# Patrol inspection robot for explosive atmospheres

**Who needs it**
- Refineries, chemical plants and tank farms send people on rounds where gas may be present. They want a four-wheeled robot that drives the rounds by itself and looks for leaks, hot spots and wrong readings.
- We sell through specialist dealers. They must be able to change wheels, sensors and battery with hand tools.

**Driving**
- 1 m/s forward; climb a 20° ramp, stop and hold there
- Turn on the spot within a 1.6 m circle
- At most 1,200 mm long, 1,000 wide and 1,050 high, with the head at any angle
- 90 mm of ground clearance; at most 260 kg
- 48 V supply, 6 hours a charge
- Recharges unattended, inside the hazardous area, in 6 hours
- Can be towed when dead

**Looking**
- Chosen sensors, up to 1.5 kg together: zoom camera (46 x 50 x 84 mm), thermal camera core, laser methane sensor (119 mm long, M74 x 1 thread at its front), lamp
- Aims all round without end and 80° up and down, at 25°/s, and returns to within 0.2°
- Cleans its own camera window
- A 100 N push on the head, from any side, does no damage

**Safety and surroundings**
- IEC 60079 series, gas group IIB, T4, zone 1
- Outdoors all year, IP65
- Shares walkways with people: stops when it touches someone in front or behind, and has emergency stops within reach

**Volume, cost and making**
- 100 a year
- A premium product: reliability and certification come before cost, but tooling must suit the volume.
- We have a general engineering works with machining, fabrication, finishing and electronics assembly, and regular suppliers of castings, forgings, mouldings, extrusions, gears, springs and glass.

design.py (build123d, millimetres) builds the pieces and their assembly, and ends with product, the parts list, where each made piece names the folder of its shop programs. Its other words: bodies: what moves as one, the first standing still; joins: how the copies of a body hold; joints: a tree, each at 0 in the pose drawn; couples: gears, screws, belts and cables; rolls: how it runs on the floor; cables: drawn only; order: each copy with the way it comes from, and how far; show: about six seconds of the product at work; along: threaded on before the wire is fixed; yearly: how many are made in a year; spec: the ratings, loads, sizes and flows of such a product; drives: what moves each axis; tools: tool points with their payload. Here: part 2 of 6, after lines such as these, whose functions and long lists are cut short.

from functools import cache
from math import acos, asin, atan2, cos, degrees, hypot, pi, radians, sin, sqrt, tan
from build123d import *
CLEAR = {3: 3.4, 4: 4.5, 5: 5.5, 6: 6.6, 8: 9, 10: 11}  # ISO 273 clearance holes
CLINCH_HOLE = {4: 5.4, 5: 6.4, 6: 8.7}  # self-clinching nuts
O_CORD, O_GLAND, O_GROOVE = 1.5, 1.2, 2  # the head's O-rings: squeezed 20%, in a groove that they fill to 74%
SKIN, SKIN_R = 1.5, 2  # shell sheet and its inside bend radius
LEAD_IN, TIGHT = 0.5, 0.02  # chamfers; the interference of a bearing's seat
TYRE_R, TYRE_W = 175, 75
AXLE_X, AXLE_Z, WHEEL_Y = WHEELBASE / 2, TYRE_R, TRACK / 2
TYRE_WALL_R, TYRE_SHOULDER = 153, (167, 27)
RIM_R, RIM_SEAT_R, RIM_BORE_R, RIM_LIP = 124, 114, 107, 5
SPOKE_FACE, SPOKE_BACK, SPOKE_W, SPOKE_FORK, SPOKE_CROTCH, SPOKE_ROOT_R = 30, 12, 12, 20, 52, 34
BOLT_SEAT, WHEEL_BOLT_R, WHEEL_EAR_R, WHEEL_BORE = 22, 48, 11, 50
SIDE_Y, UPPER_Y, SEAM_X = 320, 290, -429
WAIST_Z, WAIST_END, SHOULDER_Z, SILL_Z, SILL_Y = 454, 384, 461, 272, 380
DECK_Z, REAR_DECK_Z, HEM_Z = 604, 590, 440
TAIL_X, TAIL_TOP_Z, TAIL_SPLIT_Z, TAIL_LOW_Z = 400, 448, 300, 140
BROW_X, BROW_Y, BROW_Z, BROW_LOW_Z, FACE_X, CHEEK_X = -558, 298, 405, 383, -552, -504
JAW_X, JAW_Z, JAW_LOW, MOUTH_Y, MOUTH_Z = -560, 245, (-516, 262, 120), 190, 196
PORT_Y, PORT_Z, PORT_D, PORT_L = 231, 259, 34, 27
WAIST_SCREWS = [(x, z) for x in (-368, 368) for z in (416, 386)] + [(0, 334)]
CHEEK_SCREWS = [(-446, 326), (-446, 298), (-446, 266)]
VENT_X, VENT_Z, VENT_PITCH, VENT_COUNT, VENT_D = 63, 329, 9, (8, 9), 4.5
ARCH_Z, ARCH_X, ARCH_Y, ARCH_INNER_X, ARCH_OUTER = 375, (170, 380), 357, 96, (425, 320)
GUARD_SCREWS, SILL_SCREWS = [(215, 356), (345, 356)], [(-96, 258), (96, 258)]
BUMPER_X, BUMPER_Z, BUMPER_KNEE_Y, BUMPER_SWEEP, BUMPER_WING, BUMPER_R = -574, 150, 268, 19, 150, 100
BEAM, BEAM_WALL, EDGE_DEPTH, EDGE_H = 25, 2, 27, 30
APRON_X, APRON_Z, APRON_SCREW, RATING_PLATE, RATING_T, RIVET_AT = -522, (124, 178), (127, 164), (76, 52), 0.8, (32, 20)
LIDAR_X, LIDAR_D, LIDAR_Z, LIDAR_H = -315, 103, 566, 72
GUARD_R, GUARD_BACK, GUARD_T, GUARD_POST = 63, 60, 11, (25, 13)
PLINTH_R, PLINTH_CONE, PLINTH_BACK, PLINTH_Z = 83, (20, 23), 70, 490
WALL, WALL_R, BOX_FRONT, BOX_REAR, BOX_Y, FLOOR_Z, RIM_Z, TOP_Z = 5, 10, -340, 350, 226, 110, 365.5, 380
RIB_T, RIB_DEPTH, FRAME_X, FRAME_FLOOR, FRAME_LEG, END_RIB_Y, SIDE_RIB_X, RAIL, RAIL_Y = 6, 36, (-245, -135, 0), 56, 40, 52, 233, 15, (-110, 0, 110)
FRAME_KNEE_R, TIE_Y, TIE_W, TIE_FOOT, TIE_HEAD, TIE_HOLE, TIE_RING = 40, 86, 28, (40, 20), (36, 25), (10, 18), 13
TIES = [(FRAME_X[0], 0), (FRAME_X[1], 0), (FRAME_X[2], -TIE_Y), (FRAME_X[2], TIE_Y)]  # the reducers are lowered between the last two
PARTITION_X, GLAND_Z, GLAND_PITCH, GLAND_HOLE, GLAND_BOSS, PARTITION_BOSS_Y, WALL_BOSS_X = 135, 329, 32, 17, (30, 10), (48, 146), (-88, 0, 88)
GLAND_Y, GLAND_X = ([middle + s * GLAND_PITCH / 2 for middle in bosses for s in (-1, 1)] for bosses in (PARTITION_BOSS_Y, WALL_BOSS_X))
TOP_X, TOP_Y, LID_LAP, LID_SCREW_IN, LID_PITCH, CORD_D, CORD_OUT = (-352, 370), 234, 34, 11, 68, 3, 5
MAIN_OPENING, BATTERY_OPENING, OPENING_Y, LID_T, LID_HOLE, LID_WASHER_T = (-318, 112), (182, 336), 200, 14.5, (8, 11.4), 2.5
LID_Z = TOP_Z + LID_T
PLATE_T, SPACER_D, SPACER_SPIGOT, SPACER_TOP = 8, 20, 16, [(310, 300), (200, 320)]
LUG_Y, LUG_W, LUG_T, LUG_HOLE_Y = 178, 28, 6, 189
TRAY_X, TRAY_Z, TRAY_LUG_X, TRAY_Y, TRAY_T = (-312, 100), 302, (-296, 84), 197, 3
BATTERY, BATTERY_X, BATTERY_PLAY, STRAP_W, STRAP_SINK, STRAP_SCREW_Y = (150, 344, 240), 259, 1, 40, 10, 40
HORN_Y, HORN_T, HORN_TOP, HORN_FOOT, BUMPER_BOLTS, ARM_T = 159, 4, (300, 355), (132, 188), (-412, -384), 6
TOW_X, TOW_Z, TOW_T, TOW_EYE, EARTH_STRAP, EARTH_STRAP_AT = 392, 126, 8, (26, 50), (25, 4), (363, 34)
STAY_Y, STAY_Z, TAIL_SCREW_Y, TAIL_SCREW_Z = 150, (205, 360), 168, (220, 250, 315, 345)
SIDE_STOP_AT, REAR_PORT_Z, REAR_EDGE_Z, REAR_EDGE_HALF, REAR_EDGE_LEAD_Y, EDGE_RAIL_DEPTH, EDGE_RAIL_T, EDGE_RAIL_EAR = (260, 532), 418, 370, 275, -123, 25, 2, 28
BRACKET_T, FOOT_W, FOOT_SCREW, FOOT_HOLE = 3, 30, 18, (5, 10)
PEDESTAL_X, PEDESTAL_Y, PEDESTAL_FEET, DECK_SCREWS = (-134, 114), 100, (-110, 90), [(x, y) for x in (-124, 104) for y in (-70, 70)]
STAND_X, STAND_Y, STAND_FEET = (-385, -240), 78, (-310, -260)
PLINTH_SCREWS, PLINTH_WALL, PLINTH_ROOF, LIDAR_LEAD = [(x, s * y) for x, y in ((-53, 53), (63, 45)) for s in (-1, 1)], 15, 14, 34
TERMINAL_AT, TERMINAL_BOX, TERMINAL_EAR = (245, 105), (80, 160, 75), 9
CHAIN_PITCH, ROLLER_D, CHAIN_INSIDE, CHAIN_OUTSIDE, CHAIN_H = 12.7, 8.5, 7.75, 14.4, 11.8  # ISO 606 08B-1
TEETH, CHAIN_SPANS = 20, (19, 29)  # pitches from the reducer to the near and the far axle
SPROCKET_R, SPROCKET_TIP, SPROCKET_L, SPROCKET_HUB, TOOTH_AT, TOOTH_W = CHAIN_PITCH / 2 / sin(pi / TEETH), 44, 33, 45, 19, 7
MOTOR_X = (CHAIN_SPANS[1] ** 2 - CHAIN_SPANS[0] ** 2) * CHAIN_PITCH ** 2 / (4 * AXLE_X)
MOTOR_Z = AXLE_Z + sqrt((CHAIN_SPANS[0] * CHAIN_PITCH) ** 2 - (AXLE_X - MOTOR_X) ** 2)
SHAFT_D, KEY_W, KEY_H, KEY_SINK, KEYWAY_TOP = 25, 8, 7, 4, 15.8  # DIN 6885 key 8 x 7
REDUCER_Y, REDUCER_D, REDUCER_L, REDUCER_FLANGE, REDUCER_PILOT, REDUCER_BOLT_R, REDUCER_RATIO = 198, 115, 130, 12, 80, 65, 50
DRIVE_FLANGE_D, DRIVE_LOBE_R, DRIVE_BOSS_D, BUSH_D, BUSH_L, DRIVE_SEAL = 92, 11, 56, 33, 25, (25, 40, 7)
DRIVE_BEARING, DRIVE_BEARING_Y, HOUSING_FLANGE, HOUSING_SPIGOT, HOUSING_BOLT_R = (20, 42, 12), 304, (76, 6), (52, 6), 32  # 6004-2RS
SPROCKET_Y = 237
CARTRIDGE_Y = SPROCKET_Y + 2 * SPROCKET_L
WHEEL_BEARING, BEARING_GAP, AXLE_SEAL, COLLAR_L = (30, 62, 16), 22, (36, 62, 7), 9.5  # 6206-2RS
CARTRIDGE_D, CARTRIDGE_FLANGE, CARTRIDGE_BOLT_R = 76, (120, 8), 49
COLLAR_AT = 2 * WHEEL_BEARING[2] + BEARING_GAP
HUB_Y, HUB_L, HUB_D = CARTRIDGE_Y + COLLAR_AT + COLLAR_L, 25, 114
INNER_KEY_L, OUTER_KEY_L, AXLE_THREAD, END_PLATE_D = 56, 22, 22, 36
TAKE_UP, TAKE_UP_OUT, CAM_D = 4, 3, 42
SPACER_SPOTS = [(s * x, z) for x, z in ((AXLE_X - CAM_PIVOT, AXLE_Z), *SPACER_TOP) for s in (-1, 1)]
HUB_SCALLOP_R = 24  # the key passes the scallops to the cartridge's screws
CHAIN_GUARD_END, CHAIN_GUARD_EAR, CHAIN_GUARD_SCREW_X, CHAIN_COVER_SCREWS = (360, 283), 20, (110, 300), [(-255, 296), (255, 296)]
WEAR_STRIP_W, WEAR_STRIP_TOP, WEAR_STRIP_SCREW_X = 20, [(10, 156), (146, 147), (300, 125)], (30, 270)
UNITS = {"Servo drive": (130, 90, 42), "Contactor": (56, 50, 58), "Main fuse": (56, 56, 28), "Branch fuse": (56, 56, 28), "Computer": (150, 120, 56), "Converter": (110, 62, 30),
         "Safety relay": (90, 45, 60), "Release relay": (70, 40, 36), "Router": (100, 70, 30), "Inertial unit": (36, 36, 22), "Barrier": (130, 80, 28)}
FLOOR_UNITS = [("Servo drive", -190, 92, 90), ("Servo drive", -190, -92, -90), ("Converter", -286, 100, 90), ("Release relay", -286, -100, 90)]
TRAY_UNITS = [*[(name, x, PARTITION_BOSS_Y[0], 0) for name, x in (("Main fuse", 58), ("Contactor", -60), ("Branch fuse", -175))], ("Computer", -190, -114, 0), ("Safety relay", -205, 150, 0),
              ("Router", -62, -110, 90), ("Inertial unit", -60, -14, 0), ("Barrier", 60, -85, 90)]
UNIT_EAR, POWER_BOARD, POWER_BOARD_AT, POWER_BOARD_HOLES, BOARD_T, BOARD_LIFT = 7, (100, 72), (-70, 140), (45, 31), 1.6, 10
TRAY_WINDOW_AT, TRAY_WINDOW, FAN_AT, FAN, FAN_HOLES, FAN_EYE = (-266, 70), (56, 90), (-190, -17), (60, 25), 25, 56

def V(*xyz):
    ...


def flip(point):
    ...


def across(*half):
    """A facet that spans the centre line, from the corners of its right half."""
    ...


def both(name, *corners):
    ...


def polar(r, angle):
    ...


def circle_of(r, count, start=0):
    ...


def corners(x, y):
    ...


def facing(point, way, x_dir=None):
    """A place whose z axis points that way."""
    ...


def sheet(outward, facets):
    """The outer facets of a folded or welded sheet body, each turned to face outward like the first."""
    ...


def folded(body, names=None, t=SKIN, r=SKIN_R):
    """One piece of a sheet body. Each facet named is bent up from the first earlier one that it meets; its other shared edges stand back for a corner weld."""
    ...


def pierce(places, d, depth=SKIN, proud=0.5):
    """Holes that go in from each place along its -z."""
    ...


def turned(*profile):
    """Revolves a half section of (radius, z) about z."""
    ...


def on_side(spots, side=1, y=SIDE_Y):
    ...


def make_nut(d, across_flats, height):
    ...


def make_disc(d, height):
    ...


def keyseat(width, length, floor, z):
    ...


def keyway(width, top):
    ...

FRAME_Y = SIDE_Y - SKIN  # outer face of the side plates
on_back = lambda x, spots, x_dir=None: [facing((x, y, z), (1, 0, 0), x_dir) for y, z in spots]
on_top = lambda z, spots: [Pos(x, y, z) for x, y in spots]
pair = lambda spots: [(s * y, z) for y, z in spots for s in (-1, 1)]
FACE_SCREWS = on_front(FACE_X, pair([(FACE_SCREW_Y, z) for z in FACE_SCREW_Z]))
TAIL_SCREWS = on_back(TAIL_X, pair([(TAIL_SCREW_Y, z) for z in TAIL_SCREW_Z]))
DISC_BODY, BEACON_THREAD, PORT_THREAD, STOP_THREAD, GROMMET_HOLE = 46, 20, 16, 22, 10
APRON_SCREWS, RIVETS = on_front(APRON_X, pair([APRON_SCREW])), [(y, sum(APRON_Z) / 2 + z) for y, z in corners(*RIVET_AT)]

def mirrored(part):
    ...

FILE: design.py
SENSOR_BUSH = (5, 10.3, 12)  # in the neck of each rear hood, round the sensor's lead
PORT_PROFILE = [(5, -10), (PORT_THREAD / 2 - 1, -10), (PORT_THREAD / 2, -9), (PORT_THREAD / 2, -2), (PORT_THREAD / 2 - 0.8, -2), (PORT_THREAD / 2 - 0.8, 0), (23, 0), (23, 2),
                (PORT_D / 2, 9), (PORT_D / 2, PORT_L - LEAD_IN), (PORT_D / 2 - LEAD_IN, PORT_L), (14, PORT_L), (14, 8), (5, 8)]


@cache
def make_sensor_hood():
    with BuildPart() as hood:
        turned(*PORT_PROFILE)
        pierce([facing((0, -PORT_D / 2, 17), (0, -1, 0))], 7, 4)
    return hood.part


def bumper_line(lead=0):
    """The middle of the beam in plan, or a line that far ahead of it."""
    sweep, r = radians(BUMPER_SWEEP), BUMPER_R + lead
    centre = V(BUMPER_X + BUMPER_R, BUMPER_KNEE_Y - BUMPER_R * tan(sweep / 2), BUMPER_Z)
    start, middle, end = (centre + V(-cos(a), sin(a), 0) * r for a in (0, sweep / 2, sweep))
    tip = end + V(sin(sweep), cos(sweep), 0) * BUMPER_WING
    return Wire([Edge.make_line(flip(tip), flip(end)), Edge.make_three_point_arc(*map(flip, (end, middle, start))), Edge.make_line(flip(start), start),
                 Edge.make_three_point_arc(start, middle, end), Edge.make_line(end, tip)])


def bumper_end(line):
    return Plane(line @ 0, x_dir=(line % 0).cross(V(0, 0, -1)), z_dir=line % 0)


@cache
def make_bumper_beam():
    with BuildPart() as beam:
        with BuildSketch(bumper_end(bumper_line())):
            RectangleRounded(BEAM, BEAM, BEAM_WALL + 0.5)
            RectangleRounded(BEAM - 2 * BEAM_WALL, BEAM - 2 * BEAM_WALL, 0.5, mode=Mode.SUBTRACT)
        sweep(path=bumper_line())
    return beam.part


BEAM_ENDS = [Plane(bumper_line() @ end, x_dir=(0, 0, 1), z_dir=bumper_line() % end * (2 * end - 1)).location for end in (0, 1)]


@cache
def make_tube_plug():
    with BuildPart() as plug:
        with BuildSketch():
            RectangleRounded(BEAM, BEAM, BEAM_WALL + 0.5)
        extrude(amount=2)
        with BuildSketch():
            RectangleRounded(BEAM - 2 * BEAM_WALL + 0.08, BEAM - 2 * BEAM_WALL + 0.08, 2)  # over its ribs, as fitted
        extrude(amount=-12)
    return plug.part


def edge_section(proud):
    half, centre = EDGE_H / 2 + proud, EDGE_DEPTH - EDGE_H / 2
    return Face(Wire([Edge.make_three_point_arc((centre, -half), (centre + half, 0), (centre, half)), *Wire.make_polygon([(centre, half), (0, half), (0, -half), (centre, -half)], close=False).edges()]))


def make_safety_edge():
    line = bumper_line(BEAM / 2)
    with BuildPart() as edge:
        sweep(bumper_end(line) * edge_section(0), path=line)
        end_cap = extrude(bumper_end(line) * edge_section(1), 12, mode=Mode.PRIVATE)
        add([end_cap, end_cap.mirror(Plane.XZ)])
    return edge.part


REAR_EDGE_X = TAIL_X + EDGE_RAIL_DEPTH


def make_edge_rail():
    """A channel across the tail, whose two ears go under the tail's screws into the stays"""
    top, low, ear_x = REAR_EDGE_Z + EDGE_H / 2, REAR_EDGE_Z - EDGE_H / 2, TAIL_X + EDGE_RAIL_T
    crown = [V(REAR_EDGE_X, REAR_EDGE_HALF, z) for z in (top, low)]
    root = [V(x, TAIL_SCREW_Y + s * EDGE_RAIL_EAR / 2, low) for s, x in ((1, ear_x + 4), (1, ear_x), (-1, ear_x), (-1, ear_x + 4))]
    facets = {"crown": across(*crown), "top": across(crown[0], V(TAIL_X + 0.5, REAR_EDGE_HALF, top)), "bottom": across(crown[1], V(root[0].X, REAR_EDGE_HALF, low), *root),
              **both("ear", *root[1:3], *(V(ear_x, p.Y, TAIL_SCREW_Z[2] - 10) for p in root[2:0:-1]))}
    with BuildPart() as rail:
        add(folded(sheet((1, 0, 0), facets), t=EDGE_RAIL_T))
        pierce([place * Pos(0, 0, EDGE_RAIL_T) for place in TAIL_SCREWS[4:]], CLEAR[5], EDGE_RAIL_T)
        pierce(on_back(REAR_EDGE_X, [(REAR_EDGE_LEAD_Y, REAR_EDGE_Z)]), GROMMET_HOLE, EDGE_RAIL_T)
    return rail.part


def make_rear_safety_edge():
    """It stands 17 proud of the charging coil and 29 of the stop button"""
    section = Plane((REAR_EDGE_X, REAR_EDGE_HALF, REAR_EDGE_Z), x_dir=(1, 0, 0), z_dir=(0, -1, 0))
    with BuildPart() as edge:
        extrude(section * edge_section(0), 2 * REAR_EDGE_HALF, dir=section.z_dir)
        end_cap = extrude(section * edge_section(1), 12, dir=section.z_dir, mode=Mode.PRIVATE)
        add([end_cap, end_cap.mirror(Plane.XZ)])
    return edge.part


@cache
def make_bumper_arm():
    with BuildPart() as arm:
        with BuildSketch():
            Rectangle(BUMPER_BOLTS[1] + 16 - BUMPER_X - BEAM / 2, BEAM, align=(Align.MIN, Align.CENTER))
            with Locations(*[(x - BUMPER_X - BEAM / 2, 0) for x in BUMPER_BOLTS]):
                Circle(CLEAR[8] / 2, mode=Mode.SUBTRACT)
        extrude(amount=ARM_T)
    return arm.part


# ================================================================ lidar guard
POST_SPOTS = [(GUARD_BACK - GUARD_POST[0] / 2, s * (GUARD_R - GUARD_POST[1] / 2)) for s in (-1, 1)]


def d_outline(r, back, z=0):
    return Face(Wire([Edge.make_three_point_arc((0, r, z), (-r, 0, z), (0, -r, z)), *Wire.make_polygon([(0, -r, z), (back, -r, z), (back, r, z), (0, r, z)], close=False).edges()]))


def make_lidar_plinth():
    height = LIDAR_Z - PLINTH_Z
    with BuildPart() as plinth:
        extrude(d_outline(PLINTH_R, PLINTH_BACK), height - PLINTH_CONE[1], dir=(0, 0, 1))
        loft([d_outline(PLINTH_R, PLINTH_BACK, height - PLINTH_CONE[1]), d_outline(PLINTH_R - PLINTH_CONE[0], PLINTH_BACK, height)], ruled=True)
        with BuildSketch():
            add(d_outline(PLINTH_R - PLINTH_WALL, PLINTH_BACK - PLINTH_WALL + 1))
            fillet(vertices().group_by(Axis.X)[-1], 11)
        extrude(amount=height - PLINTH_ROOF, mode=Mode.SUBTRACT)
        pierce([facing((x, y, 0), (0, 0, -1)) for x, y in PLINTH_SCREWS], 5, 14)
        for d, spots in ((CLEAR[4], POST_SPOTS), (CLEAR[6], [(0, 0)]), (16, [(LIDAR_LEAD, 0)])):
            pierce(on_top(height, spots), d, PLINTH_ROOF)
    return plinth.part


@cache
def make_lidar_post():
    with BuildPart() as post:
        Box(*GUARD_POST, LIDAR_H + 1, align=(Align.CENTER, Align.CENTER, Align.MIN))
        pierce([Pos(0, 0, LIDAR_H + 1), Rot(180, 0, 0)], 4, 14)
    return post.part


def make_lidar_cap():
    with BuildPart() as cap:
        extrude(d_outline(GUARD_R, GUARD_BACK), GUARD_T, dir=(0, 0, 1))
        chamfer(faces().sort_by(Axis.Z)[-1].edges(), 1)
        with Locations(*on_top(GUARD_T, [(x, y) for x, y in POST_SPOTS])):
            CounterSinkHole(CLEAR[4] / 2, 4.5, counter_sink_angle=90)
    return cap.part


# ================================================================ flameproof box and frame
INNER_Y, FLOOR_TOP, PARTITION_GLANDS, WALL_GLANDS = BOX_Y - WALL, FLOOR_Z + WALL, [(y, GLAND_Z) for y in GLAND_Y], [(x, GLAND_Z) for x in GLAND_X]
rect_at = lambda xs, y, z: [V(x, s * y, z) for x, s in ((xs[0], -1), (xs[1], -1), (xs[1], 1), (xs[0], 1))]
box_end = lambda x: across(V(x, INNER_Y, FLOOR_Z), V(x, INNER_Y, RIM_Z))
TUB = sheet((0, 0, -1), {"floor": rect_at((BOX_FRONT, BOX_REAR), INNER_Y, FLOOR_Z), "front": box_end(BOX_FRONT), "rear": box_end(BOX_REAR)})


def make_box_tub():
    with BuildPart() as tub:
        add(folded(TUB, t=WALL, r=WALL_R))
    return tub.part


@cache
def make_box_side():
    """Drawn flat, with x along the robot and y up. The ends lie equally far from x = 0, so one piece serves both sides."""
    with BuildPart() as side:
        with BuildSketch():
            with Locations((0, FLOOR_Z - 4)):
                Rectangle(2 * BOX_REAR + 8, RIM_Z - FLOOR_Z + 4, align=(Align.CENTER, Align.MIN))
            fillet(vertices().group_by(Axis.Y)[0], 16)
            with Locations((-MOTOR_X, MOTOR_Z)):
                Circle(DRIVE_BOSS_D / 2 + 0.15, mode=Mode.SUBTRACT)
            with Locations(*SPACER_SPOTS):
                Circle(SPACER_SPIGOT / 2 + 0.15, mode=Mode.SUBTRACT)
            with Locations(*WALL_GLANDS):
                Circle(GLAND_HOLE / 2, mode=Mode.SUBTRACT)
        extrude(amount=WALL)
    return side.part


def make_partition():
    with BuildPart() as partition:
        with BuildSketch(Plane.YZ.offset(PARTITION_X)):
            with Locations((0, FLOOR_TOP)):
                Rectangle(2 * INNER_Y, RIM_Z - FLOOR_TOP, align=(Align.CENTER, Align.MIN))
            with Locations(*PARTITION_GLANDS):
                Circle(GLAND_HOLE / 2, mode=Mode.SUBTRACT)
        extrude(amount=WALL)
    return partition.part


@cache
def make_gland_boss():
    """Gives two glands six full threads of M16 x 1.5 inside one seam, which is welded while the wall still lies on the bench."""
    with BuildPart() as boss:
        with BuildSketch():
            SlotCenterToCenter(GLAND_PITCH, GLAND_BOSS[0])
            with GridLocations(GLAND_PITCH, 0, 2, 1):
                Circle(8, mode=Mode.SUBTRACT)
        extrude(amount=GLAND_BOSS[1])
    return boss.part

def upright_plate(outline, t=RIB_T):
    """A plate about y = 0, from its corners in x and z."""
    with BuildSketch(Plane.XZ, mode=Mode.PRIVATE) as plate:
        Polygon(*outline, align=None)
    extrude(plate.sketch, t / 2, both=True)


@cache
def make_box_frame():
    """Stands across the main chamber, on floor and sides, under the top; drawn along x."""
    half = [(INNER_Y, FLOOR_TOP), (INNER_Y, RIM_Z), (OPENING_Y + 1, RIM_Z), (INNER_Y - FRAME_LEG, FLOOR_TOP + FRAME_FLOOR)]
    with BuildPart() as frame:
        upright_plate([*half, *[(-y, z) for y, z in half[::-1]]])
        fillet(edges().filter_by(Axis.Y).group_by(Axis.Z)[1], FRAME_KNEE_R)
    return frame.part


@cache
def make_lid_tie():
    """Butt-welded on a frame, right through; drawn along x."""
    foot = FLOOR_TOP + FRAME_FLOOR
    half = [(TIE_FOOT[0] / 2, foot), (TIE_W / 2, foot + TIE_FOOT[1]), (TIE_W / 2, TOP_Z - TIE_HEAD[1])]
    with BuildPart() as tie:
        upright_plate([*half, *[(-y, z) for y, z in half[::-1]]])
    return tie.part


def tie_head_profile(top=0):
    r, foot = TIE_HEAD[0] / 2, -TIE_HEAD[1]
    return [(0, foot), (r, foot), (r, -LEAD_IN), (r - LEAD_IN - top, top), (0, top)]


@cache
def make_tie_head():
    """Its face is ground with the box's top, and is a flamepath of 9.5 round the screw's O-ring; the hole is blind."""
    with BuildPart() as head:
        turned(*tie_head_profile())
        pierce([Pos(0, 0, 0)], *TIE_HOLE)
    return head.part


@cache
def make_end_rib():
    """Stands outside an end wall, x = 0, and follows its lower bend."""
    with BuildPart() as rib:
        upright_plate([(0, FLOOR_TOP + WALL_R), (0, RIM_Z), (10, RIM_Z), (RIB_DEPTH, RIM_Z - 50), (RIB_DEPTH, FLOOR_Z + 60), (10, FLOOR_Z), (-6, FLOOR_Z), (-6, FLOOR_TOP + WALL_R)])
        with Locations((-WALL_R - WALL, 0, FLOOR_TOP + WALL_R)):
            Cylinder(WALL_R + WALL, 2 * RIB_T, rotation=(90, 0, 0), mode=Mode.SUBTRACT)
    return rib.part


# The battery stands on three rails, between ribs that flare 30 degrees to lead it in.
RAIL_TOP, GUIDE_H, FLARE = FLOOR_TOP + RAIL, 12, tan(radians(30))
BATTERY_FRONT, BATTERY_BACK = (BATTERY_X + s * (BATTERY[0] / 2 + BATTERY_PLAY) for s in (-1, 1))


def guide_rib(foot, guide, head):
    """On a wall at x = 0: it stands out by guide beside the battery's foot, and by head under the box's top."""
    shoulder = RAIL_TOP + GUIDE_H
    upright_plate([(0, foot), (guide, foot), (guide, shoulder), (RIB_DEPTH, shoulder + (guide - RIB_DEPTH) / FLARE), (RIB_DEPTH, RIM_Z - 50), (head, RIM_Z), (0, RIM_Z)])


@cache
def make_partition_rib():
    with BuildPart() as rib:
        guide_rib(RAIL_TOP, BATTERY_FRONT - PARTITION_X - WALL, 24)
    return rib.part


@cache
def make_side_rib():
    with BuildPart() as rib:
        guide_rib(FLOOR_TOP, INNER_Y - BATTERY[1] / 2 - BATTERY_PLAY, INNER_Y - OPENING_Y - 1)
    return rib.part


@cache
def make_battery_rail():
    start, wall, shoulder = PARTITION_X + WALL, BOX_REAR - WALL, RAIL_TOP + GUIDE_H
    tip = shoulder + 6 / FLARE
    with BuildPart() as rail:
        upright_plate([(start, FLOOR_TOP), (wall, FLOOR_TOP), (wall, tip), (BATTERY_BACK + 6, tip), (BATTERY_BACK, shoulder), (BATTERY_BACK, RAIL_TOP), (start, RAIL_TOP)], RAIL)
        fillet(edges().filter_by(Axis.Y).group_by(Axis.Z)[0].sort_by(Axis.X)[-1], WALL_R)
    return rail.part


def make_tow_eye():
    """Welded to the rear wall, between its ribs. The earthing strap is screwed to a bare spot under it."""
    half, (eye, outside) = END_RIB_Y - RIB_T / 2, TOW_EYE
    with BuildPart() as plate:
        with BuildSketch(Plane.XY.offset(TOW_Z)):
            Polygon((BOX_REAR, -half), (BOX_REAR + 16, -half), (TOW_X, -outside / 2), (TOW_X, outside / 2), (BOX_REAR + 16, half), (BOX_REAR, half), align=None)
            with Locations((TOW_X, 0)):
                Circle(outside / 2)
                Circle(eye / 2, mode=Mode.SUBTRACT)
        extrude(amount=TOW_T)
        pierce([Pos(*EARTH_STRAP_AT, TOW_Z + TOW_T)], 6, TOW_T)
    return plate.part


def make_earthing_strap():
    """It is longer than its drop, so that its end trails on the floor and drains the body's charge."""
    (x, y), (width, t) = EARTH_STRAP_AT, EARTH_STRAP
    with BuildPart() as strap:
        with BuildLine(Plane.XZ.offset(-y)) as run:
            FilletPolyline((x - 10, TOW_Z - t / 2), (x + 26, TOW_Z - t / 2), (x + 36, t / 2), (x + 76, t / 2), radius=14)
        with BuildSketch(Plane(run.line @ 0, x_dir=(0, 1, 0), z_dir=(1, 0, 0))):
            Rectangle(width, t)
        sweep(path=run.line)
        pierce([Pos(x, y, TOW_Z)], CLEAR[6], t)
    return strap.part


def lid_screws(opening):
    out = LID_LAP - LID_SCREW_IN
    x0, x1, y = opening[0] - out, opening[1] + out, OPENING_Y + out
    spread = lambda a, b: [round(a + (b - a) * k / steps, 1) for steps in [round((b - a) / LID_PITCH)] for k in range(steps + 1)]
    return [(x, s * y) for x in spread(x0, x1) for s in (-1, 1)] + [(x, between) for x in (x0, x1) for between in spread(-y, y)[1:-1]]


def round_opening(opening, grow, z):
    """The outline of an opening in the box's top, grown all round."""
    with BuildSketch(Plane.XY.offset(z), mode=Mode.PRIVATE) as outline:
        with Locations((sum(opening) / 2, 0)):
            RectangleRounded(opening[1] - opening[0] + 2 * grow, 2 * (OPENING_Y + grow), min(4 + grow, 16))
    return outline.sketch


def make_box_top():
    """Cut from 15 mm plate; its face is the lids' flamepath, and is ground flat once the box is welded. The screws' holes have flat bottoms, with 3 of wall under them."""
    with BuildPart() as top:
        with BuildSketch(Plane.XY.offset(RIM_Z)):
            with Locations((sum(TOP_X) / 2, 0)):
                RectangleRounded(TOP_X[1] - TOP_X[0], 2 * TOP_Y, 16)
        extrude(amount=TOP_Z - RIM_Z)
        for opening in (MAIN_OPENING, BATTERY_OPENING):
            extrude(round_opening(opening, 0, RIM_Z), TOP_Z - RIM_Z, mode=Mode.SUBTRACT)
            pierce(on_top(TOP_Z, lid_screws(opening)), *LID_HOLE)
    return top.part


def lid_blank(opening):
    extrude(round_opening(opening, LID_LAP, TOP_Z), LID_T)
    extrude(round_opening(opening, CORD_OUT + 2, TOP_Z).face() - round_opening(opening, CORD_OUT - 2, TOP_Z).face(), 0.8 * CORD_D, dir=(0, 0, 1), mode=Mode.SUBTRACT)
    pierce(on_top(LID_Z, lid_screws(opening)), CLEAR[8], LID_T)


PEDESTAL_SCREWS = [(x, s * (PEDESTAL_Y + FOOT_SCREW)) for x in PEDESTAL_FEET for s in (-1, 1)]
STAND_SCREWS = [(x, s * (STAND_Y + FOOT_SCREW)) for x in STAND_FEET for s in (-1, 1)]
TERMINALS = [(TERMINAL_AT[0], s * TERMINAL_AT[1]) for s in (-1, 1)]
TERMINAL_EARS = [(0, s * (TERMINAL_BOX[1] / 2 + TERMINAL_EAR)) for s in (-1, 1)]
TERMINAL_SCREWS = [(x, y + ear) for x, y in TERMINALS for _, ear in TERMINAL_EARS]
TIE_RECESS = (TIE_RING + 2 * O_CORD, O_GLAND)


def make_main_lid():
    with BuildPart() as lid:
        lid_blank(MAIN_OPENING)
        pierce(on_top(LID_Z, TIES), CLEAR[10], LID_T)
        pierce([facing((x, y, TOP_Z), (0, 0, -1)) for x, y in TIES], *TIE_RECESS)
        pierce(on_top(LID_Z, PEDESTAL_SCREWS + STAND_SCREWS), *FOOT_HOLE)
    return lid.part


def make_battery_lid():
    with BuildPart() as lid:
        lid_blank(BATTERY_OPENING)
        pierce(on_top(LID_Z, TERMINAL_SCREWS), *FOOT_HOLE)
    return lid.part


def make_lid_seal(opening):
    line = round_opening(opening, CORD_OUT, TOP_Z + 0.3 * CORD_D).face().outer_wire()
    with BuildPart() as seal:
        with BuildSketch(Plane(line @ 0, z_dir=line % 0)):
            Circle(CORD_D / 2)
        sweep(path=line)
    return seal.part


@cache
def make_lug():
    """Its origin is the tapped hole; +y goes to the wall."""
    with BuildPart() as lug:
        with BuildSketch():
            with Locations((0, LUG_Y - LUG_HOLE_Y)):
                Rectangle(LUG_W, INNER_Y - LUG_Y, align=(Align.CENTER, Align.MIN))
            fillet(vertices().group_by(Axis.Y)[0], 5)
            Circle(3, mode=Mode.SUBTRACT)
        extrude(amount=-LUG_T)
    return lug.part


SPACER_L = FRAME_Y - PLATE_T - BOX_Y
SPACER_PROFILE = [(0, -WALL), (SPACER_SPIGOT / 2 - LEAD_IN, -WALL), (SPACER_SPIGOT / 2, LEAD_IN - WALL), (SPACER_SPIGOT / 2, 0), (SPACER_D / 2, 0), (SPACER_D / 2, SPACER_L - 1), (SPACER_D / 2 - 1, SPACER_L), (0, SPACER_L)]


@cache
def make_spacer():
    with BuildPart() as spacer:
        turned(*SPACER_PROFILE)
        pierce([Pos(0, 0, SPACER_L)], 10, 22)
    return spacer.part


CARTRIDGE_BOLTS = circle_of(CARTRIDGE_BOLT_R, 4, 45)
SKIRT = [(146, 140), (163, 167), (182, 163), (256, 113), (340, 113)]
CHAIN_GUARD_SCREWS = [(s * x, z) for x, (_, z) in zip(CHAIN_GUARD_SCREW_X, (SKIRT[0], SKIRT[-1])) for s in (-1, 1)]


HOUSING_BOLTS, POCKET_DEPTH = circle_of(HOUSING_BOLT_R, 3, 90), HOUSING_SPIGOT[1] + 0.2


@cache
def make_side_plate_left():
    return side_plate(-MOTOR_X, -1)


@cache
def make_side_plate_right():
    return side_plate(MOTOR_X, 1)


def side_plate(motor_x, inward):
    """Drawn flat; inward is the way along z to the box. Its middle is the black skirt between the wheels."""
    rear, ear = WAIST_END, WAIST_SCREWS[0][1] + 14
    with BuildPart() as plate:
        with BuildSketch():
            Polygon(*[(-x, z) for x, z in SKIRT[::-1]], *SKIRT, (rear, 200), (rear, ear), (rear - 32, ear), (rear - 70, ARCH_Z + 8), (70 - rear, ARCH_Z + 8), (32 - rear, ear),
                    (-rear, ear), (-rear - 20, ARCH_Z), (CHEEK_SCREWS[0][0] - 14, 340), (CHEEK_SCREWS[0][0] - 14, JAW_Z + 8), (SEAM_X + 4, JAW_Z + 8), (SEAM_X + 4, JAW_Z - 10), align=None)
            with Locations((-VENT_X - 2, VENT_Z), (VENT_X + 2, VENT_Z)):
                RectangleRounded(96, 84, 10, mode=Mode.SUBTRACT)
            with Locations(*pair([(AXLE_X + TAKE_UP_OUT, AXLE_Z)])):
                SlotCenterToCenter(2 * TAKE_UP, CARTRIDGE_D + 0.3, mode=Mode.SUBTRACT)
                with Locations(*CARTRIDGE_BOLTS):
                    Circle(4, mode=Mode.SUBTRACT)
            with Locations(*SPACER_SPOTS):
                Circle(CLEAR[10] / 2, mode=Mode.SUBTRACT)
            with Locations(*WAIST_SCREWS, *CHEEK_SCREWS, *SILL_SCREWS, *pair(GUARD_SCREWS), *[(motor_x + x, MOTOR_Z + z) for x, z in HOUSING_BOLTS]):
                Circle(2.5, mode=Mode.SUBTRACT)
            with Locations(*CHAIN_COVER_SCREWS):
                Circle(2, mode=Mode.SUBTRACT)
        extrude(amount=PLATE_T)
        pierce([facing((x, z, PLATE_T / 2), (0, -1, 0)) for x, z in CHAIN_GUARD_SCREWS], 4, 12)
        pierce([facing((motor_x, MOTOR_Z, PLATE_T * (inward > 0)), (0, 0, inward))], HOUSING_SPIGOT[0], POCKET_DEPTH)
    return plate.part


CHAIN_GUARD_PLACES = [facing((x, FRAME_Y - PLATE_T / 2, z - SKIN), (0, 0, -1)) for x, z in CHAIN_GUARD_SCREWS]
PLATE_BACK = FRAME_Y - PLATE_T
CHAIN_CASE_Y = (BOX_Y + 3, PLATE_BACK - 5)
CHAIN_COVER_PLACES = on_side(CHAIN_COVER_SCREWS, -1, SKIN - PLATE_BACK)
CHAIN_Y = [SPROCKET_Y + k * SPROCKET_L + TOOTH_AT + TOOTH_W / 2 for k in range(2)]
WEAR_STRIPS = [Pos(0, y, 0) * Rot(0, 0, 180 * k) for k, y in enumerate(CHAIN_Y)]
WEAR_STRIP_HOLES = [facing((x, 0, z), (0, 0, -1)) for x, (_, z) in zip(WEAR_STRIP_SCREW_X, (SKIRT[0], SKIRT[-1]))]
WEAR_STRIP_SCREWS = [strip * hole * Pos(0, 0, SKIN) for strip in WEAR_STRIPS for hole in WEAR_STRIP_HOLES]


@cache
def make_chain_guard():
    """Shuts the room between box and side plate from below and at both ends; four ears go under the plate's edge."""
    # Two upstands close the skirt's notches from behind
    (near, far), (end, top) = CHAIN_CASE_Y, CHAIN_GUARD_END
    half = [(x, z - SKIN) for x, z in (SKIRT[0], *SKIRT[3:], (end, AXLE_Z - 20), (end, top))]
    line, facets, upstands = [(-x, z) for x, z in half[::-1]] + half, {}, {}
    for k in (4, 3, 5, 2, 6, 1, 7, 0, 8):
        (x0, z0), (x1, z1) = line[k:k + 2]
        ears = [V(x + s * CHAIN_GUARD_EAR / 2, y, z0) for x, _ in sorted(CHAIN_GUARD_SCREWS) if x0 < x < x1 for s, y in ((-1, far), (-1, FRAME_Y), (1, FRAME_Y), (1, far))]
        if k in (3, 5):
            ears = [V(x0 + (x1 - x0) * share, y, z0 + (z1 - z0) * share) for share, y in ((0.05, far), (0.05, PLATE_BACK - 1), (0.95, PLATE_BACK - 1), (0.95, far))]
            crest = sorted((k - 4) * (x + grow) for (x, _), grow in zip(SKIRT[1:3], (-4, 6)))
            foot = [p + V(z0 - z1, 0, x1 - x0).normalized() * 10 for p in ears[1:3]]
            upstands[f"upstand {k}"] = [*ears[1:3], foot[1], *(V(x, PLATE_BACK - 1, SKIRT[1][1]) for x in crest[::-1]), foot[0]]
        facets[k + 1] = [V(x0, near, z0), V(x0, far, z0), *ears, V(x1, far, z1), V(x1, near, z1)]
    with BuildPart() as guard:
        add(folded(sheet((0, 0, -1), facets | upstands)))
        pierce(CHAIN_GUARD_PLACES + WEAR_STRIP_SCREWS, CLEAR[4])
    return guard.part


@cache
def make_wear_strip():
    """Antistatic acetal. It lies on the guard under a chain's lower run, 3 below the long chain when that is taut, and carries the run when it is slack."""
    (start, _), _, (end, _) = WEAR_STRIP_TOP
    (crest, high), (dip, low) = SKIRT[0], SKIRT[3]
    with BuildPart() as strip:
        upright_plate([(start, high), (crest + 2, high), (dip + 2, low), (end, low), *WEAR_STRIP_TOP[::-1]], WEAR_STRIP_W)
        pierce(WEAR_STRIP_HOLES, 4, 11)
    return strip.part


@cache
def make_chain_cover():
    """Shuts that room from above; two ears are screwed to the back of the side plate."""
    (near, far), (end, top) = CHAIN_CASE_Y, CHAIN_GUARD_END
    roots = [[V(x + s * CHAIN_GUARD_EAR, y, top) for s, y in ((-1, far), (-1, PLATE_BACK), (1, PLATE_BACK), (1, far))] for x, _ in CHAIN_COVER_SCREWS]
    ears = {f"ear {k}": [*root[1:3], *(p + V(0, 0, CHAIN_GUARD_EAR) for p in root[2:0:-1])] for k, root in enumerate(roots)}
    with BuildPart() as cover:
        add(folded(sheet((0, 0, -1), {"top": [V(-end, near, top), V(-end, far, top), *roots[0], *roots[1], V(end, far, top), V(end, near, top)], **ears})))
        pierce(CHAIN_COVER_PLACES, CLEAR[4])
    return cover.part


HORN_TIP = [V(FACE_X + SKIN, HORN_Y, z) for z in HORN_TOP]
HORN_TOE = [V(APRON_X + SKIN + HORN_T, HORN_Y, z) for z in (HORN_FOOT[0], APRON_Z[1])]
HORN = sheet((0, -1, 0), {
    "web": [*HORN_TIP, *(V(x, HORN_Y, z) for x, z in ((BOX_FRONT, HORN_TOP[1]), (BOX_FRONT, HORN_FOOT[0]))), *HORN_TOE,
            *(V(x, HORN_Y, z) for x, z in ((BOX_FRONT - 70, HORN_FOOT[1]), (BOX_FRONT - 40, HORN_FOOT[1] + 30), (BOX_FRONT - 40, HORN_TOP[0] - 30), (BOX_FRONT - 70, HORN_TOP[0])))],
    "flange": [*HORN_TIP, *(p + V(0, 38, 0) for p in HORN_TIP[::-1])],
    "toe": [*HORN_TOE, *(V(p.X, APRON_SCREW[0] - 12, p.Z) for p in HORN_TOE[::-1])]})


@cache
def make_horn_right():
    with BuildPart() as horn:
        add(folded(HORN, t=HORN_T, r=HORN_T))
        pierce([place * Pos(0, 0, -SKIN) for place in (FACE_SCREWS + APRON_SCREWS)[1::2]], CLINCH_HOLE[5], HORN_T)
        pierce(on_side([(x, BUMPER_Z) for x in BUMPER_BOLTS], y=HORN_Y + HORN_T), CLEAR[8], HORN_T)
    return horn.part


def make_horn_left():
    return mirrored(make_horn_right())


STAY_TIP = [V(TAIL_X - SKIN, STAY_Y, z) for z in STAY_Z]
STAY = sheet((0, -1, 0), {
    "web": [*STAY_TIP, *(V(x, STAY_Y, z) for x, z in ((BOX_REAR, STAY_Z[1]), (BOX_REAR, FLOOR_TOP + WALL_R), (BOX_REAR + 12, FLOOR_TOP + WALL_R), (TAIL_X - 12, AXLE_Z), (TAIL_X - 12, STAY_Z[0])))],
    "flange": [*STAY_TIP, *(p + V(0, 32, 0) for p in STAY_TIP[::-1])]})


@cache
def make_tail_stay_right():
    """It carries the tail, and is a rib of the rear wall."""
    with BuildPart() as stay:
        add(folded(STAY, t=BRACKET_T, r=BRACKET_T))
        pierce([place * Pos(0, 0, -SKIN) for place in TAIL_SCREWS[1::2]], CLINCH_HOLE[5], BRACKET_T)
    return stay.part


def make_tail_stay_left():
    return mirrored(make_tail_stay_right())


def leg_and_foot(crest, foot_xs):
    """The facets from an upper edge down to the lid."""
    sole = [V(x, crest[0].Y, LID_Z + BRACKET_T) for x in foot_xs]
    knees = [p - V(0, 0, 24) for p in crest] if crest[0].X != foot_xs[0] else []
    return {**both("leg", *knees[:1], *crest, *knees[1:], *sole[::-1]), **both("foot", *sole, *(p + V(0, FOOT_W, 0) for p in sole[::-1]))}


@cache
def make_pedestal_leg():
    """Two of them carry the deck plate and the head."""
    top = DECK_Z - SKIN
    crest, (x0, x1) = [V(x, PEDESTAL_Y, top) for x in PEDESTAL_X], PEDESTAL_X
    shelf = [(x1, 58), (x1 - 24, 58), (x1 - 46, 80), (x0 + 46, 80), (x0 + 24, 58), (x0, 58)]
    facets = sheet((0, 0, 1), {"shelf": [*crest, *(V(x, y, top) for x, y in shelf)], **{name: facet for name, facet in leg_and_foot(crest, PEDESTAL_X).items() if name[-1] == "R"}})
    with BuildPart() as leg:
        add(folded(facets, t=BRACKET_T, r=BRACKET_T))
        with BuildSketch(Plane.XZ):
            with Locations((sum(PEDESTAL_X) / 2, (LID_Z + top) / 2)):
                RectangleRounded(185, 160, 30)
        extrude(amount=-PEDESTAL_Y, mode=Mode.SUBTRACT)
        pierce(on_top(top, DECK_SCREWS[1::2]), CLINCH_HOLE[5], BRACKET_T)
        pierce(on_top(LID_Z + BRACKET_T, PEDESTAL_SCREWS[1::2]), CLEAR[5], BRACKET_T)
    return leg.part


def make_lidar_stand():
    crest = [V(x, STAND_Y, PLINTH_Z) for x in STAND_X]
    with BuildPart() as stand:
        add(folded(sheet((0, 0, 1), {"top": across(*crest), **leg_and_foot(crest, (STAND_FEET[0] - 15, STAND_FEET[1] + 15))}), t=BRACKET_T, r=BRACKET_T))
        pierce(on_top(PLINTH_Z, [(LIDAR_X, 0)]), 96, BRACKET_T)
        pierce(on_top(PLINTH_Z, [(LIDAR_X + x, y) for x, y in PLINTH_SCREWS]), CLEAR[5], BRACKET_T)
        pierce(on_top(LID_Z + BRACKET_T, STAND_SCREWS), CLEAR[5], BRACKET_T)
    return stand.part


lug_holes = lambda xs: [(x, s * LUG_HOLE_Y) for x in xs for s in (-1, 1)]
stand_on = lambda z, units, only=None: [Pos(x, y, z) * Rot(0, 0, turn) for name, x, y, turn in units if only in (None, name)]
ear_holes = lambda name: [Pos(s * (UNITS[name][0] / 2 + UNIT_EAR), 0, 0) for s in (-1, 1)]
unit_seats = lambda z, units: [at * ear for at, (name, *_) in zip(stand_on(z, units), units) for ear in ear_holes(name)]
TRAY_TOP = TRAY_Z + TRAY_T
FLOOR_SEATS, TRAY_SEATS = unit_seats(FLOOR_TOP, FLOOR_UNITS), unit_seats(TRAY_TOP, TRAY_UNITS)
FAN_SEATS = on_top(TRAY_TOP, [(FAN_AT[0] + x, FAN_AT[1] + y) for x, y in corners(FAN_HOLES, FAN_HOLES)])
POWER_POSTS = [(POWER_BOARD_AT[0] + x, POWER_BOARD_AT[1] + y) for x, y in corners(*POWER_BOARD_HOLES)]


def make_electronics_tray():
    with BuildPart() as tray:
        with BuildSketch(Plane.XY.offset(TRAY_Z)):
            with Locations((sum(TRAY_X) / 2, 0)):
                RectangleRounded(TRAY_X[1] - TRAY_X[0], 2 * TRAY_Y, 5)
            with Locations(*[(x, s * TRAY_Y) for x in FRAME_X for s in (-1, 1)]):
                RectangleRounded(RIB_T + 8, 14, 3, mode=Mode.SUBTRACT)
            with Locations(TRAY_WINDOW_AT):
                RectangleRounded(*TRAY_WINDOW, 12, mode=Mode.SUBTRACT)
            with Locations(FAN_AT):
                Circle(FAN_EYE / 2, mode=Mode.SUBTRACT)
            with Locations(*TIES):
                Circle(TIE_HEAD[0] / 2 + 2, mode=Mode.SUBTRACT)
        extrude(amount=TRAY_T)
        pierce(on_top(TRAY_TOP, lug_holes(TRAY_LUG_X)), CLEAR[6], TRAY_T)
        pierce(TRAY_SEATS + FAN_SEATS, CLINCH_HOLE[4], TRAY_T)
        pierce(on_top(TRAY_TOP, POWER_POSTS), 3, TRAY_T)
    return tray.part


STRAP_Z = RAIL_TOP + BATTERY[2] - STRAP_SINK
STRAP_SCREWS = [(BATTERY_X, s * y) for y in (LUG_HOLE_Y, STRAP_SCREW_Y) for s in (-1, 1)]


def make_battery_strap():
    with BuildPart() as strap:
        with BuildSketch(Plane.XY.offset(STRAP_Z)):
            with Locations((BATTERY_X, 0)):
                RectangleRounded(STRAP_W, 2 * TRAY_Y, 5)
        extrude(amount=BRACKET_T)
        pierce(on_top(STRAP_Z + BRACKET_T, STRAP_SCREWS), CLEAR[6], BRACKET_T)
    return strap.part


# ================================================================ wheel drives; z points outward along each shaft
REDUCER_BOLTS, PILOT_L = circle_of(REDUCER_BOLT_R, 4, 45), 5
DRIVE_BOSS = PILOT_L + BUSH_L + DRIVE_SEAL[2] + 1
DRIVE_FLANGE_T, DRIVE_FLANGE_R = INNER_Y - REDUCER_Y, REDUCER_BOLT_R + DRIVE_LOBE_R
DRIVE_FLANGE_PROFILE = [(REDUCER_PILOT / 2 + LEAD_IN, 0), (DRIVE_FLANGE_R + 1, 0), (DRIVE_FLANGE_R + 1, DRIVE_FLANGE_T), (DRIVE_BOSS_D / 2, DRIVE_FLANGE_T), (DRIVE_BOSS_D / 2, DRIVE_BOSS - 1),
                        (DRIVE_BOSS_D / 2 - 1, DRIVE_BOSS), (DRIVE_SEAL[1] / 2 + LEAD_IN, DRIVE_BOSS), (DRIVE_SEAL[1] / 2, DRIVE_BOSS - 1), (DRIVE_SEAL[1] / 2, PILOT_L + BUSH_L), (BUSH_D / 2, PILOT_L + BUSH_L),
                        (BUSH_D / 2, PILOT_L), (REDUCER_PILOT / 2, PILOT_L), (REDUCER_PILOT / 2, LEAD_IN)]


def tube_profile(bore, outside, length, edge=LEAD_IN):
    a, b = bore / 2, outside / 2
    return [(a + edge, 0), (b - edge, 0), (b, edge), (b, length - edge), (b - edge, length), (a + edge, length), (a, length - edge), (a, edge)]


def lobed_outline():
    with BuildSketch(mode=Mode.PRIVATE) as outline:
        Circle(DRIVE_FLANGE_D / 2)
        for angle in (45, -45):
            SlotCenterToCenter(2 * REDUCER_BOLT_R, 2 * DRIVE_LOBE_R, rotation=angle)
        fillet(vertices().filter_by(lambda v: abs(hypot(v.X, v.Y) - DRIVE_FLANGE_D / 2) < 0.01 and abs(v.Y) > 1), 12)
    return outline.sketch


@cache
def make_drive_flange():
    """The reducer's screws come from inside the box, and their holes are blind."""
    with BuildPart() as flange:
        turned(*DRIVE_FLANGE_PROFILE)
        extrude(lobed_outline(), DRIVE_BOSS, mode=Mode.INTERSECT)
        pierce([facing((x, y, 0), (0, 0, -1)) for x, y in REDUCER_BOLTS], 8, 17)
    return flange.part


# Pressing it in 0.05 tight closes the bore by 0.04: the flamepath is then 25 long with 0.1 a side, and the shaft bends 0.02 there at peak torque.
BUSH_BORE = SHAFT_D + 0.22
BUSH_PROFILE = [(BUSH_BORE / 2, 0), *tube_profile(BUSH_BORE, BUSH_D + 0.05, BUSH_L)[1:5], (BUSH_BORE / 2, BUSH_L)]
HOUSING_L = HOUSING_FLANGE[1] + HOUSING_SPIGOT[1]
HOUSING_BORE = (DRIVE_BEARING[1] - TIGHT) / 2
HOUSING_PROFILE = [(HOUSING_BORE + LEAD_IN, 0), (HOUSING_FLANGE[0] / 2 - LEAD_IN, 0), (HOUSING_FLANGE[0] / 2, LEAD_IN), (HOUSING_FLANGE[0] / 2, HOUSING_FLANGE[1]), (HOUSING_SPIGOT[0] / 2 - 0.02, HOUSING_FLANGE[1]),
                   (HOUSING_SPIGOT[0] / 2 - 0.02, HOUSING_L - LEAD_IN), (HOUSING_SPIGOT[0] / 2 - LEAD_IN, HOUSING_L), (HOUSING_BORE, HOUSING_L), (HOUSING_BORE, LEAD_IN)]


@cache
def make_bearing_housing():
    """Carries the far end of the reducer's shaft in the side plate, so that both sprockets run between bearings."""
    with BuildPart() as housing:
        turned(*HOUSING_PROFILE)
        pierce(on_top(HOUSING_FLANGE[1], HOUSING_BOLTS), CLEAR[5], HOUSING_FLANGE[1])
    return housing.part


@cache
def make_flamepath_bush():
    with BuildPart() as bush:
        turned(*BUSH_PROFILE)
    return bush.part


SPROCKET_PROFILE = [(SHAFT_D / 2 + LEAD_IN, 0), (SPROCKET_HUB / 2 - LEAD_IN, 0), (SPROCKET_HUB / 2, LEAD_IN), (SPROCKET_HUB / 2, TOOTH_AT), (SPROCKET_TIP - 4, TOOTH_AT), (SPROCKET_TIP, TOOTH_AT + 1),
                    (SPROCKET_TIP, TOOTH_AT + TOOTH_W - 1), (SPROCKET_TIP - 4, TOOTH_AT + TOOTH_W), (SPROCKET_HUB / 2, TOOTH_AT + TOOTH_W), (SPROCKET_HUB / 2, SPROCKET_L - LEAD_IN),
                    (SPROCKET_HUB / 2 - LEAD_IN, SPROCKET_L), (SHAFT_D / 2 + LEAD_IN, SPROCKET_L), (SHAFT_D / 2, SPROCKET_L - LEAD_IN), (SHAFT_D / 2, LEAD_IN)]
ROLLER_SEAT, TOOTH_FLARE, SET_SCREW_AT = ROLLER_D / 2 + 0.1, 28, 9


def tooth_gap():
    """The roller's seat, and flanks that open from it."""
    seat = [V(SPROCKET_R - ROLLER_SEAT * sin(radians(TOOTH_FLARE)), s * ROLLER_SEAT * cos(radians(TOOTH_FLARE))) for s in (-1, 1)]
    mouth = [p + V(*polar(8, s * TOOTH_FLARE)) for p, s in zip(seat, (-1, 1))]
    return Face(Wire([Edge.make_three_point_arc(seat[1], (SPROCKET_R - ROLLER_SEAT, 0), seat[0]), *Wire.make_polygon([seat[0], *mouth, seat[1]], close=False).edges()]))


@cache
def make_sprocket():
    with BuildPart() as sprocket:
        turned(*SPROCKET_PROFILE)
        with PolarLocations(0, TEETH):
            add(Solid.extrude(tooth_gap(), (0, 0, SPROCKET_L)), mode=Mode.SUBTRACT)
        keyway(KEY_W, KEYWAY_TOP)
        pierce([facing((-SPROCKET_HUB / 2, 0, SET_SCREW_AT), (-1, 0, 0))], 6, 12)
    return sprocket.part

SPROCKET_SPACER_PROFILE, SLEEVE_PROFILE = tube_profile(SHAFT_D + 0.2, 40, SPROCKET_L), tube_profile(WHEEL_BEARING[0] + 0.2, 38, BEARING_GAP)


@cache
def make_sprocket_spacer():
    with BuildPart() as spacer:
        turned(*SPROCKET_SPACER_PROFILE)
        keyway(KEY_W + 0.2, KEYWAY_TOP)
    return spacer.part


@cache
def make_bearing_sleeve():
    with BuildPart() as sleeve:
        turned(*SLEEVE_PROFILE)
    return sleeve.part


FLANGE_AT, CARTRIDGE_L, SEAT_R = FRAME_Y - CARTRIDGE_Y, COLLAR_AT + COLLAR_L - 1, (WHEEL_BEARING[1] - TIGHT) / 2
CARTRIDGE_PROFILE = [(SEAT_R + LEAD_IN, 0), (CARTRIDGE_D / 2 - 1, 0), (CARTRIDGE_D / 2, 1), (CARTRIDGE_D / 2, FLANGE_AT), (CARTRIDGE_FLANGE[0] / 2, FLANGE_AT), (CARTRIDGE_FLANGE[0] / 2, FLANGE_AT + CARTRIDGE_FLANGE[1]),
                     (CARTRIDGE_D / 2, FLANGE_AT + CARTRIDGE_FLANGE[1]), (CARTRIDGE_D / 2, CARTRIDGE_L - 1), (CARTRIDGE_D / 2 - 1, CARTRIDGE_L), (SEAT_R + LEAD_IN, CARTRIDGE_L), (SEAT_R, CARTRIDGE_L - 1),
                     (SEAT_R, WHEEL_BEARING[2] + BEARING_GAP), (SEAT_R - 3, WHEEL_BEARING[2] + BEARING_GAP), (SEAT_R - 3, WHEEL_BEARING[2]), (SEAT_R, WHEEL_BEARING[2]), (SEAT_R, LEAD_IN)]


@cache
def make_cartridge():
    with BuildPart() as cartridge:
        turned(*CARTRIDGE_PROFILE)
        with BuildSketch(Plane.XY.offset(FLANGE_AT)):
            with Locations(*CARTRIDGE_BOLTS):
                SlotCenterToCenter(2 * TAKE_UP, CLEAR[8])
        extrude(amount=CARTRIDGE_FLANGE[1], mode=Mode.SUBTRACT)
    return cartridge.part


@cache
def make_chain_cam():
    """An eccentric disc under a spacer's screw; a pin spanner turns it by its two small holes."""
    with BuildPart() as cam:
        with BuildSketch():
            with Locations((TAKE_UP, 0)):
                Circle(CAM_D / 2)
                with Locations(*circle_of(CAM_D / 2 - 8, 2, 90)):
                    Circle(2.5, mode=Mode.SUBTRACT)
            Circle(CLEAR[10] / 2 - 0.3, mode=Mode.SUBTRACT)
        extrude(amount=CARTRIDGE_FLANGE[1])
    return cam.part


END_SINK = 22.6  # for ISO 10642 M10


@cache
def make_end_plate():
    """Clamps sprocket, spacer, bearings and sleeve against the axle's collar."""
    with BuildPart() as plate:
        add(make_disc(END_PLATE_D, PLATE_T))
        with Locations((0, 0, PLATE_T)):
            CounterSinkHole(CLEAR[10] / 2, END_SINK / 2, counter_sink_angle=90)
    return plate.part


AXLE_START, HUB_AT, SEAT_D = 0.5 - 2 * SPROCKET_L, HUB_Y - CARTRIDGE_Y, SHAFT_D - 0.02
AXLE_END, AXLE_R, KEY_FLOOR = HUB_AT + HUB_L + AXLE_THREAD, (WHEEL_BEARING[0] + TIGHT / 2) / 2, SHAFT_D / 2 - KEY_SINK
AXLE_PROFILE = [(0, AXLE_START), (SEAT_D / 2 - 1, AXLE_START), (SEAT_D / 2, AXLE_START + 1), (SEAT_D / 2, 0.5), (AXLE_R - LEAD_IN, 0.5), (AXLE_R, 1.5), (AXLE_R, COLLAR_AT),
                (AXLE_SEAL[0] / 2, COLLAR_AT), (AXLE_SEAL[0] / 2, HUB_AT - 1), (AXLE_SEAL[0] / 2 - LEAD_IN, HUB_AT), (SEAT_D / 2, HUB_AT), (SEAT_D / 2, HUB_AT + HUB_L - 1.5), (SEAT_D / 2 - LEAD_IN, HUB_AT + HUB_L - 1),
                (6.6, HUB_AT + HUB_L - 1), (6.6, HUB_AT + HUB_L + 2.5), (8, HUB_AT + HUB_L + 2.5), (8, AXLE_END - 1.3), (6.7, AXLE_END), (0, AXLE_END)]
AXLE_KEYS = [(INNER_KEY_L, -SPROCKET_L), (OUTER_KEY_L, HUB_AT + HUB_L / 2 - 0.5)]


@cache
def make_axle():
    with BuildPart() as axle:
        turned(*AXLE_PROFILE)
        for length, z in AXLE_KEYS:
            keyseat(KEY_W, length, KEY_FLOOR, z)
        pierce([facing((0, 0, AXLE_START), (0, 0, -1))], 10, 24)
    return axle.part


HUB_FLANGE, WHEEL_BOLTS = WHEEL_Y + SPOKE_BACK - HUB_Y, circle_of(WHEEL_BOLT_R, 4, 45)
HUB_PROFILE = [(SHAFT_D / 2 + LEAD_IN, 0), (HUB_D / 2 - 1, 0), (HUB_D / 2, 1), (HUB_D / 2, HUB_FLANGE - 1), (HUB_D / 2 - 1, HUB_FLANGE), (WHEEL_BORE / 2 - 0.04, HUB_FLANGE), (WHEEL_BORE / 2 - 0.04, HUB_L - 1),
               (WHEEL_BORE / 2 - 1, HUB_L), (SHAFT_D / 2 + LEAD_IN, HUB_L), (SHAFT_D / 2, HUB_L - LEAD_IN), (SHAFT_D / 2, LEAD_IN)]


@cache
def make_hub():
    with BuildPart() as hub:
        turned(*HUB_PROFILE)
        keyway(KEY_W, KEYWAY_TOP)
        pierce(on_top(HUB_FLANGE, WHEEL_BOLTS), 10, HUB_FLANGE)
        pierce(on_top(HUB_FLANGE, circle_of(HUB_D / 2, 4)), 2 * HUB_SCALLOP_R, HUB_FLANGE)
    return hub.part


@cache
def make_hub_nut():
    """DIN 6926 M16: its flange spans the axle's seat and bears on the hub."""
    with BuildPart() as nut:
        add(make_nut(16, 24, 15))
        turned((8, 0), (17.25, 0), (17.25, 2.4), (11.5, 4.5), (11.5, 15), (10, 19), (8, 19))
    return nut.part


@cache
def make_chain(span, phase):
    """From the reducer's sprocket along +x; phase is how far the first roller has gone round, in pitches."""
    length, half = span * CHAIN_PITCH, TEETH // 2

    def roller(k):
        far, s = divmod(k + phase, half + span)
        x, y = polar(SPROCKET_R, 90 + s * 360 / TEETH) if s < half else ((s - half) * CHAIN_PITCH, -SPROCKET_R)
        return (length - x, -y) if far else (x, y)

    with BuildPart() as chain:
        with BuildSketch(*[Plane.XY.offset(z) for z in (CHAIN_INSIDE / 2, -CHAIN_OUTSIDE / 2)]):
            with Locations((length / 2, 0)):
                SlotCenterToCenter(length, 2 * SPROCKET_R + CHAIN_H)
                SlotCenterToCenter(length, 2 * SPROCKET_R - CHAIN_H, mode=Mode.SUBTRACT)
        extrude(amount=(CHAIN_OUTSIDE - CHAIN_INSIDE) / 2)
        with Locations(*[roller(k) for k in range(TEETH + 2 * span)]):
            Cylinder(ROLLER_D / 2, CHAIN_INSIDE + 1)
    return chain.part


# ================================================================ wheels; z points outward from the tyre's middle
SIDEWALL, BEAD, RIM_BOSS, SPOKE_DRAFT = TYRE_W / 2, TYRE_W / 2 - RIM_LIP, 33, 3
RIM_PROFILE = [(RIM_BORE_R + 2, -SIDEWALL), (RIM_R - 1, -SIDEWALL), (RIM_R, 1 - SIDEWALL), (RIM_R, -BEAD), (RIM_SEAT_R, -BEAD), (RIM_SEAT_R, BEAD), (RIM_R, BEAD), (RIM_R, SIDEWALL - 1), (RIM_R - 1, SIDEWALL),
               (RIM_R - 6, SIDEWALL), (RIM_SEAT_R - 2, SPOKE_FACE + 1), (RIM_SEAT_R - 2, SPOKE_FACE), (RIM_BORE_R + 0.6, SPOKE_FACE), (RIM_BORE_R, SPOKE_BACK)]
RIM_HUB_PROFILE = [(WHEEL_BORE / 2 + 1, SPOKE_BACK), (SPOKE_ROOT_R + 1, SPOKE_BACK), (SPOKE_ROOT_R, SPOKE_FACE), (SPOKE_ROOT_R - 3, RIM_BOSS),
                   (WHEEL_BORE / 2 + LEAD_IN, RIM_BOSS), (WHEEL_BORE / 2, RIM_BOSS - LEAD_IN), (WHEEL_BORE / 2, SPOKE_BACK + 1)]


def forked_spoke(top):
    """One spoke along +x, with draft toward the wheel's face."""
    tip, root = V(*polar(RIM_BORE_R + 3, SPOKE_FORK)), V(SPOKE_CROTCH, 0)
    side = (tip - root).normalized().cross(V(0, 0, -1)) * (SPOKE_W / 2 + 1)
    outer, inner = (root + side, tip + side), (root - side, tip - side)
    at_y = lambda line, y: line[0] + (line[1] - line[0]) * ((y - line[0].Y) / (line[1].Y - line[0].Y))
    waist, crotch = at_y(outer, SPOKE_W - 1), at_y(inner, 0)
    half = [V(SPOKE_ROOT_R - 5, SPOKE_W + 1), waist, outer[1], inner[1]]
    with BuildSketch(Plane.XY.offset(SPOKE_BACK), mode=Mode.PRIVATE) as spoke:
        Polygon(*[(p.X, p.Y) for p in (*map(flip, half), crotch, *half[::-1])], align=None)
        fillet(vertices().filter_by(lambda v: abs(v.Y) < 0.01), 4)
        fillet(vertices().filter_by(lambda v: abs(abs(v.Y) - waist.Y) < 0.01), 25)
    return extrude(spoke.sketch, top - SPOKE_BACK, taper=SPOKE_DRAFT, mode=Mode.PRIVATE)


def bolt_ear(top):
    """Between two spokes, with the same draft."""
    with BuildSketch(Plane.XY.offset(SPOKE_BACK), mode=Mode.PRIVATE) as ear:
        with Locations(polar(WHEEL_BOLT_R - 4.5, 45)):
            SlotCenterToCenter(9, 2 * WHEEL_EAR_R, rotation=45)
    return extrude(ear.sketch, top - SPOKE_BACK, taper=SPOKE_DRAFT, mode=Mode.PRIVATE)


@cache
def make_rim():
    with BuildPart() as rim:
        turned(*RIM_PROFILE)
        turned(*RIM_HUB_PROFILE)
        spoke, ear = forked_spoke(SPOKE_FACE), bolt_ear(BOLT_SEAT)
        with PolarLocations(0, 4):
            add([spoke, ear])
        pierce(on_top(BOLT_SEAT, WHEEL_BOLTS), CLEAR[10], BOLT_SEAT - SPOKE_BACK)
    return rim.part


def crown():
    """The tread's curve from one sidewall to the other, in the plane XZ."""
    r, z = TYRE_SHOULDER
    half = [(TYRE_WALL_R, SIDEWALL), (r - 6, z + 6.5), (r, z), (TYRE_R - 2, z / 2)]
    return Edge.make_spline([*(V(a, 0, -b) for a, b in half), V(TYRE_R, 0, 0), *(V(a, 0, b) for a, b in half[::-1])])
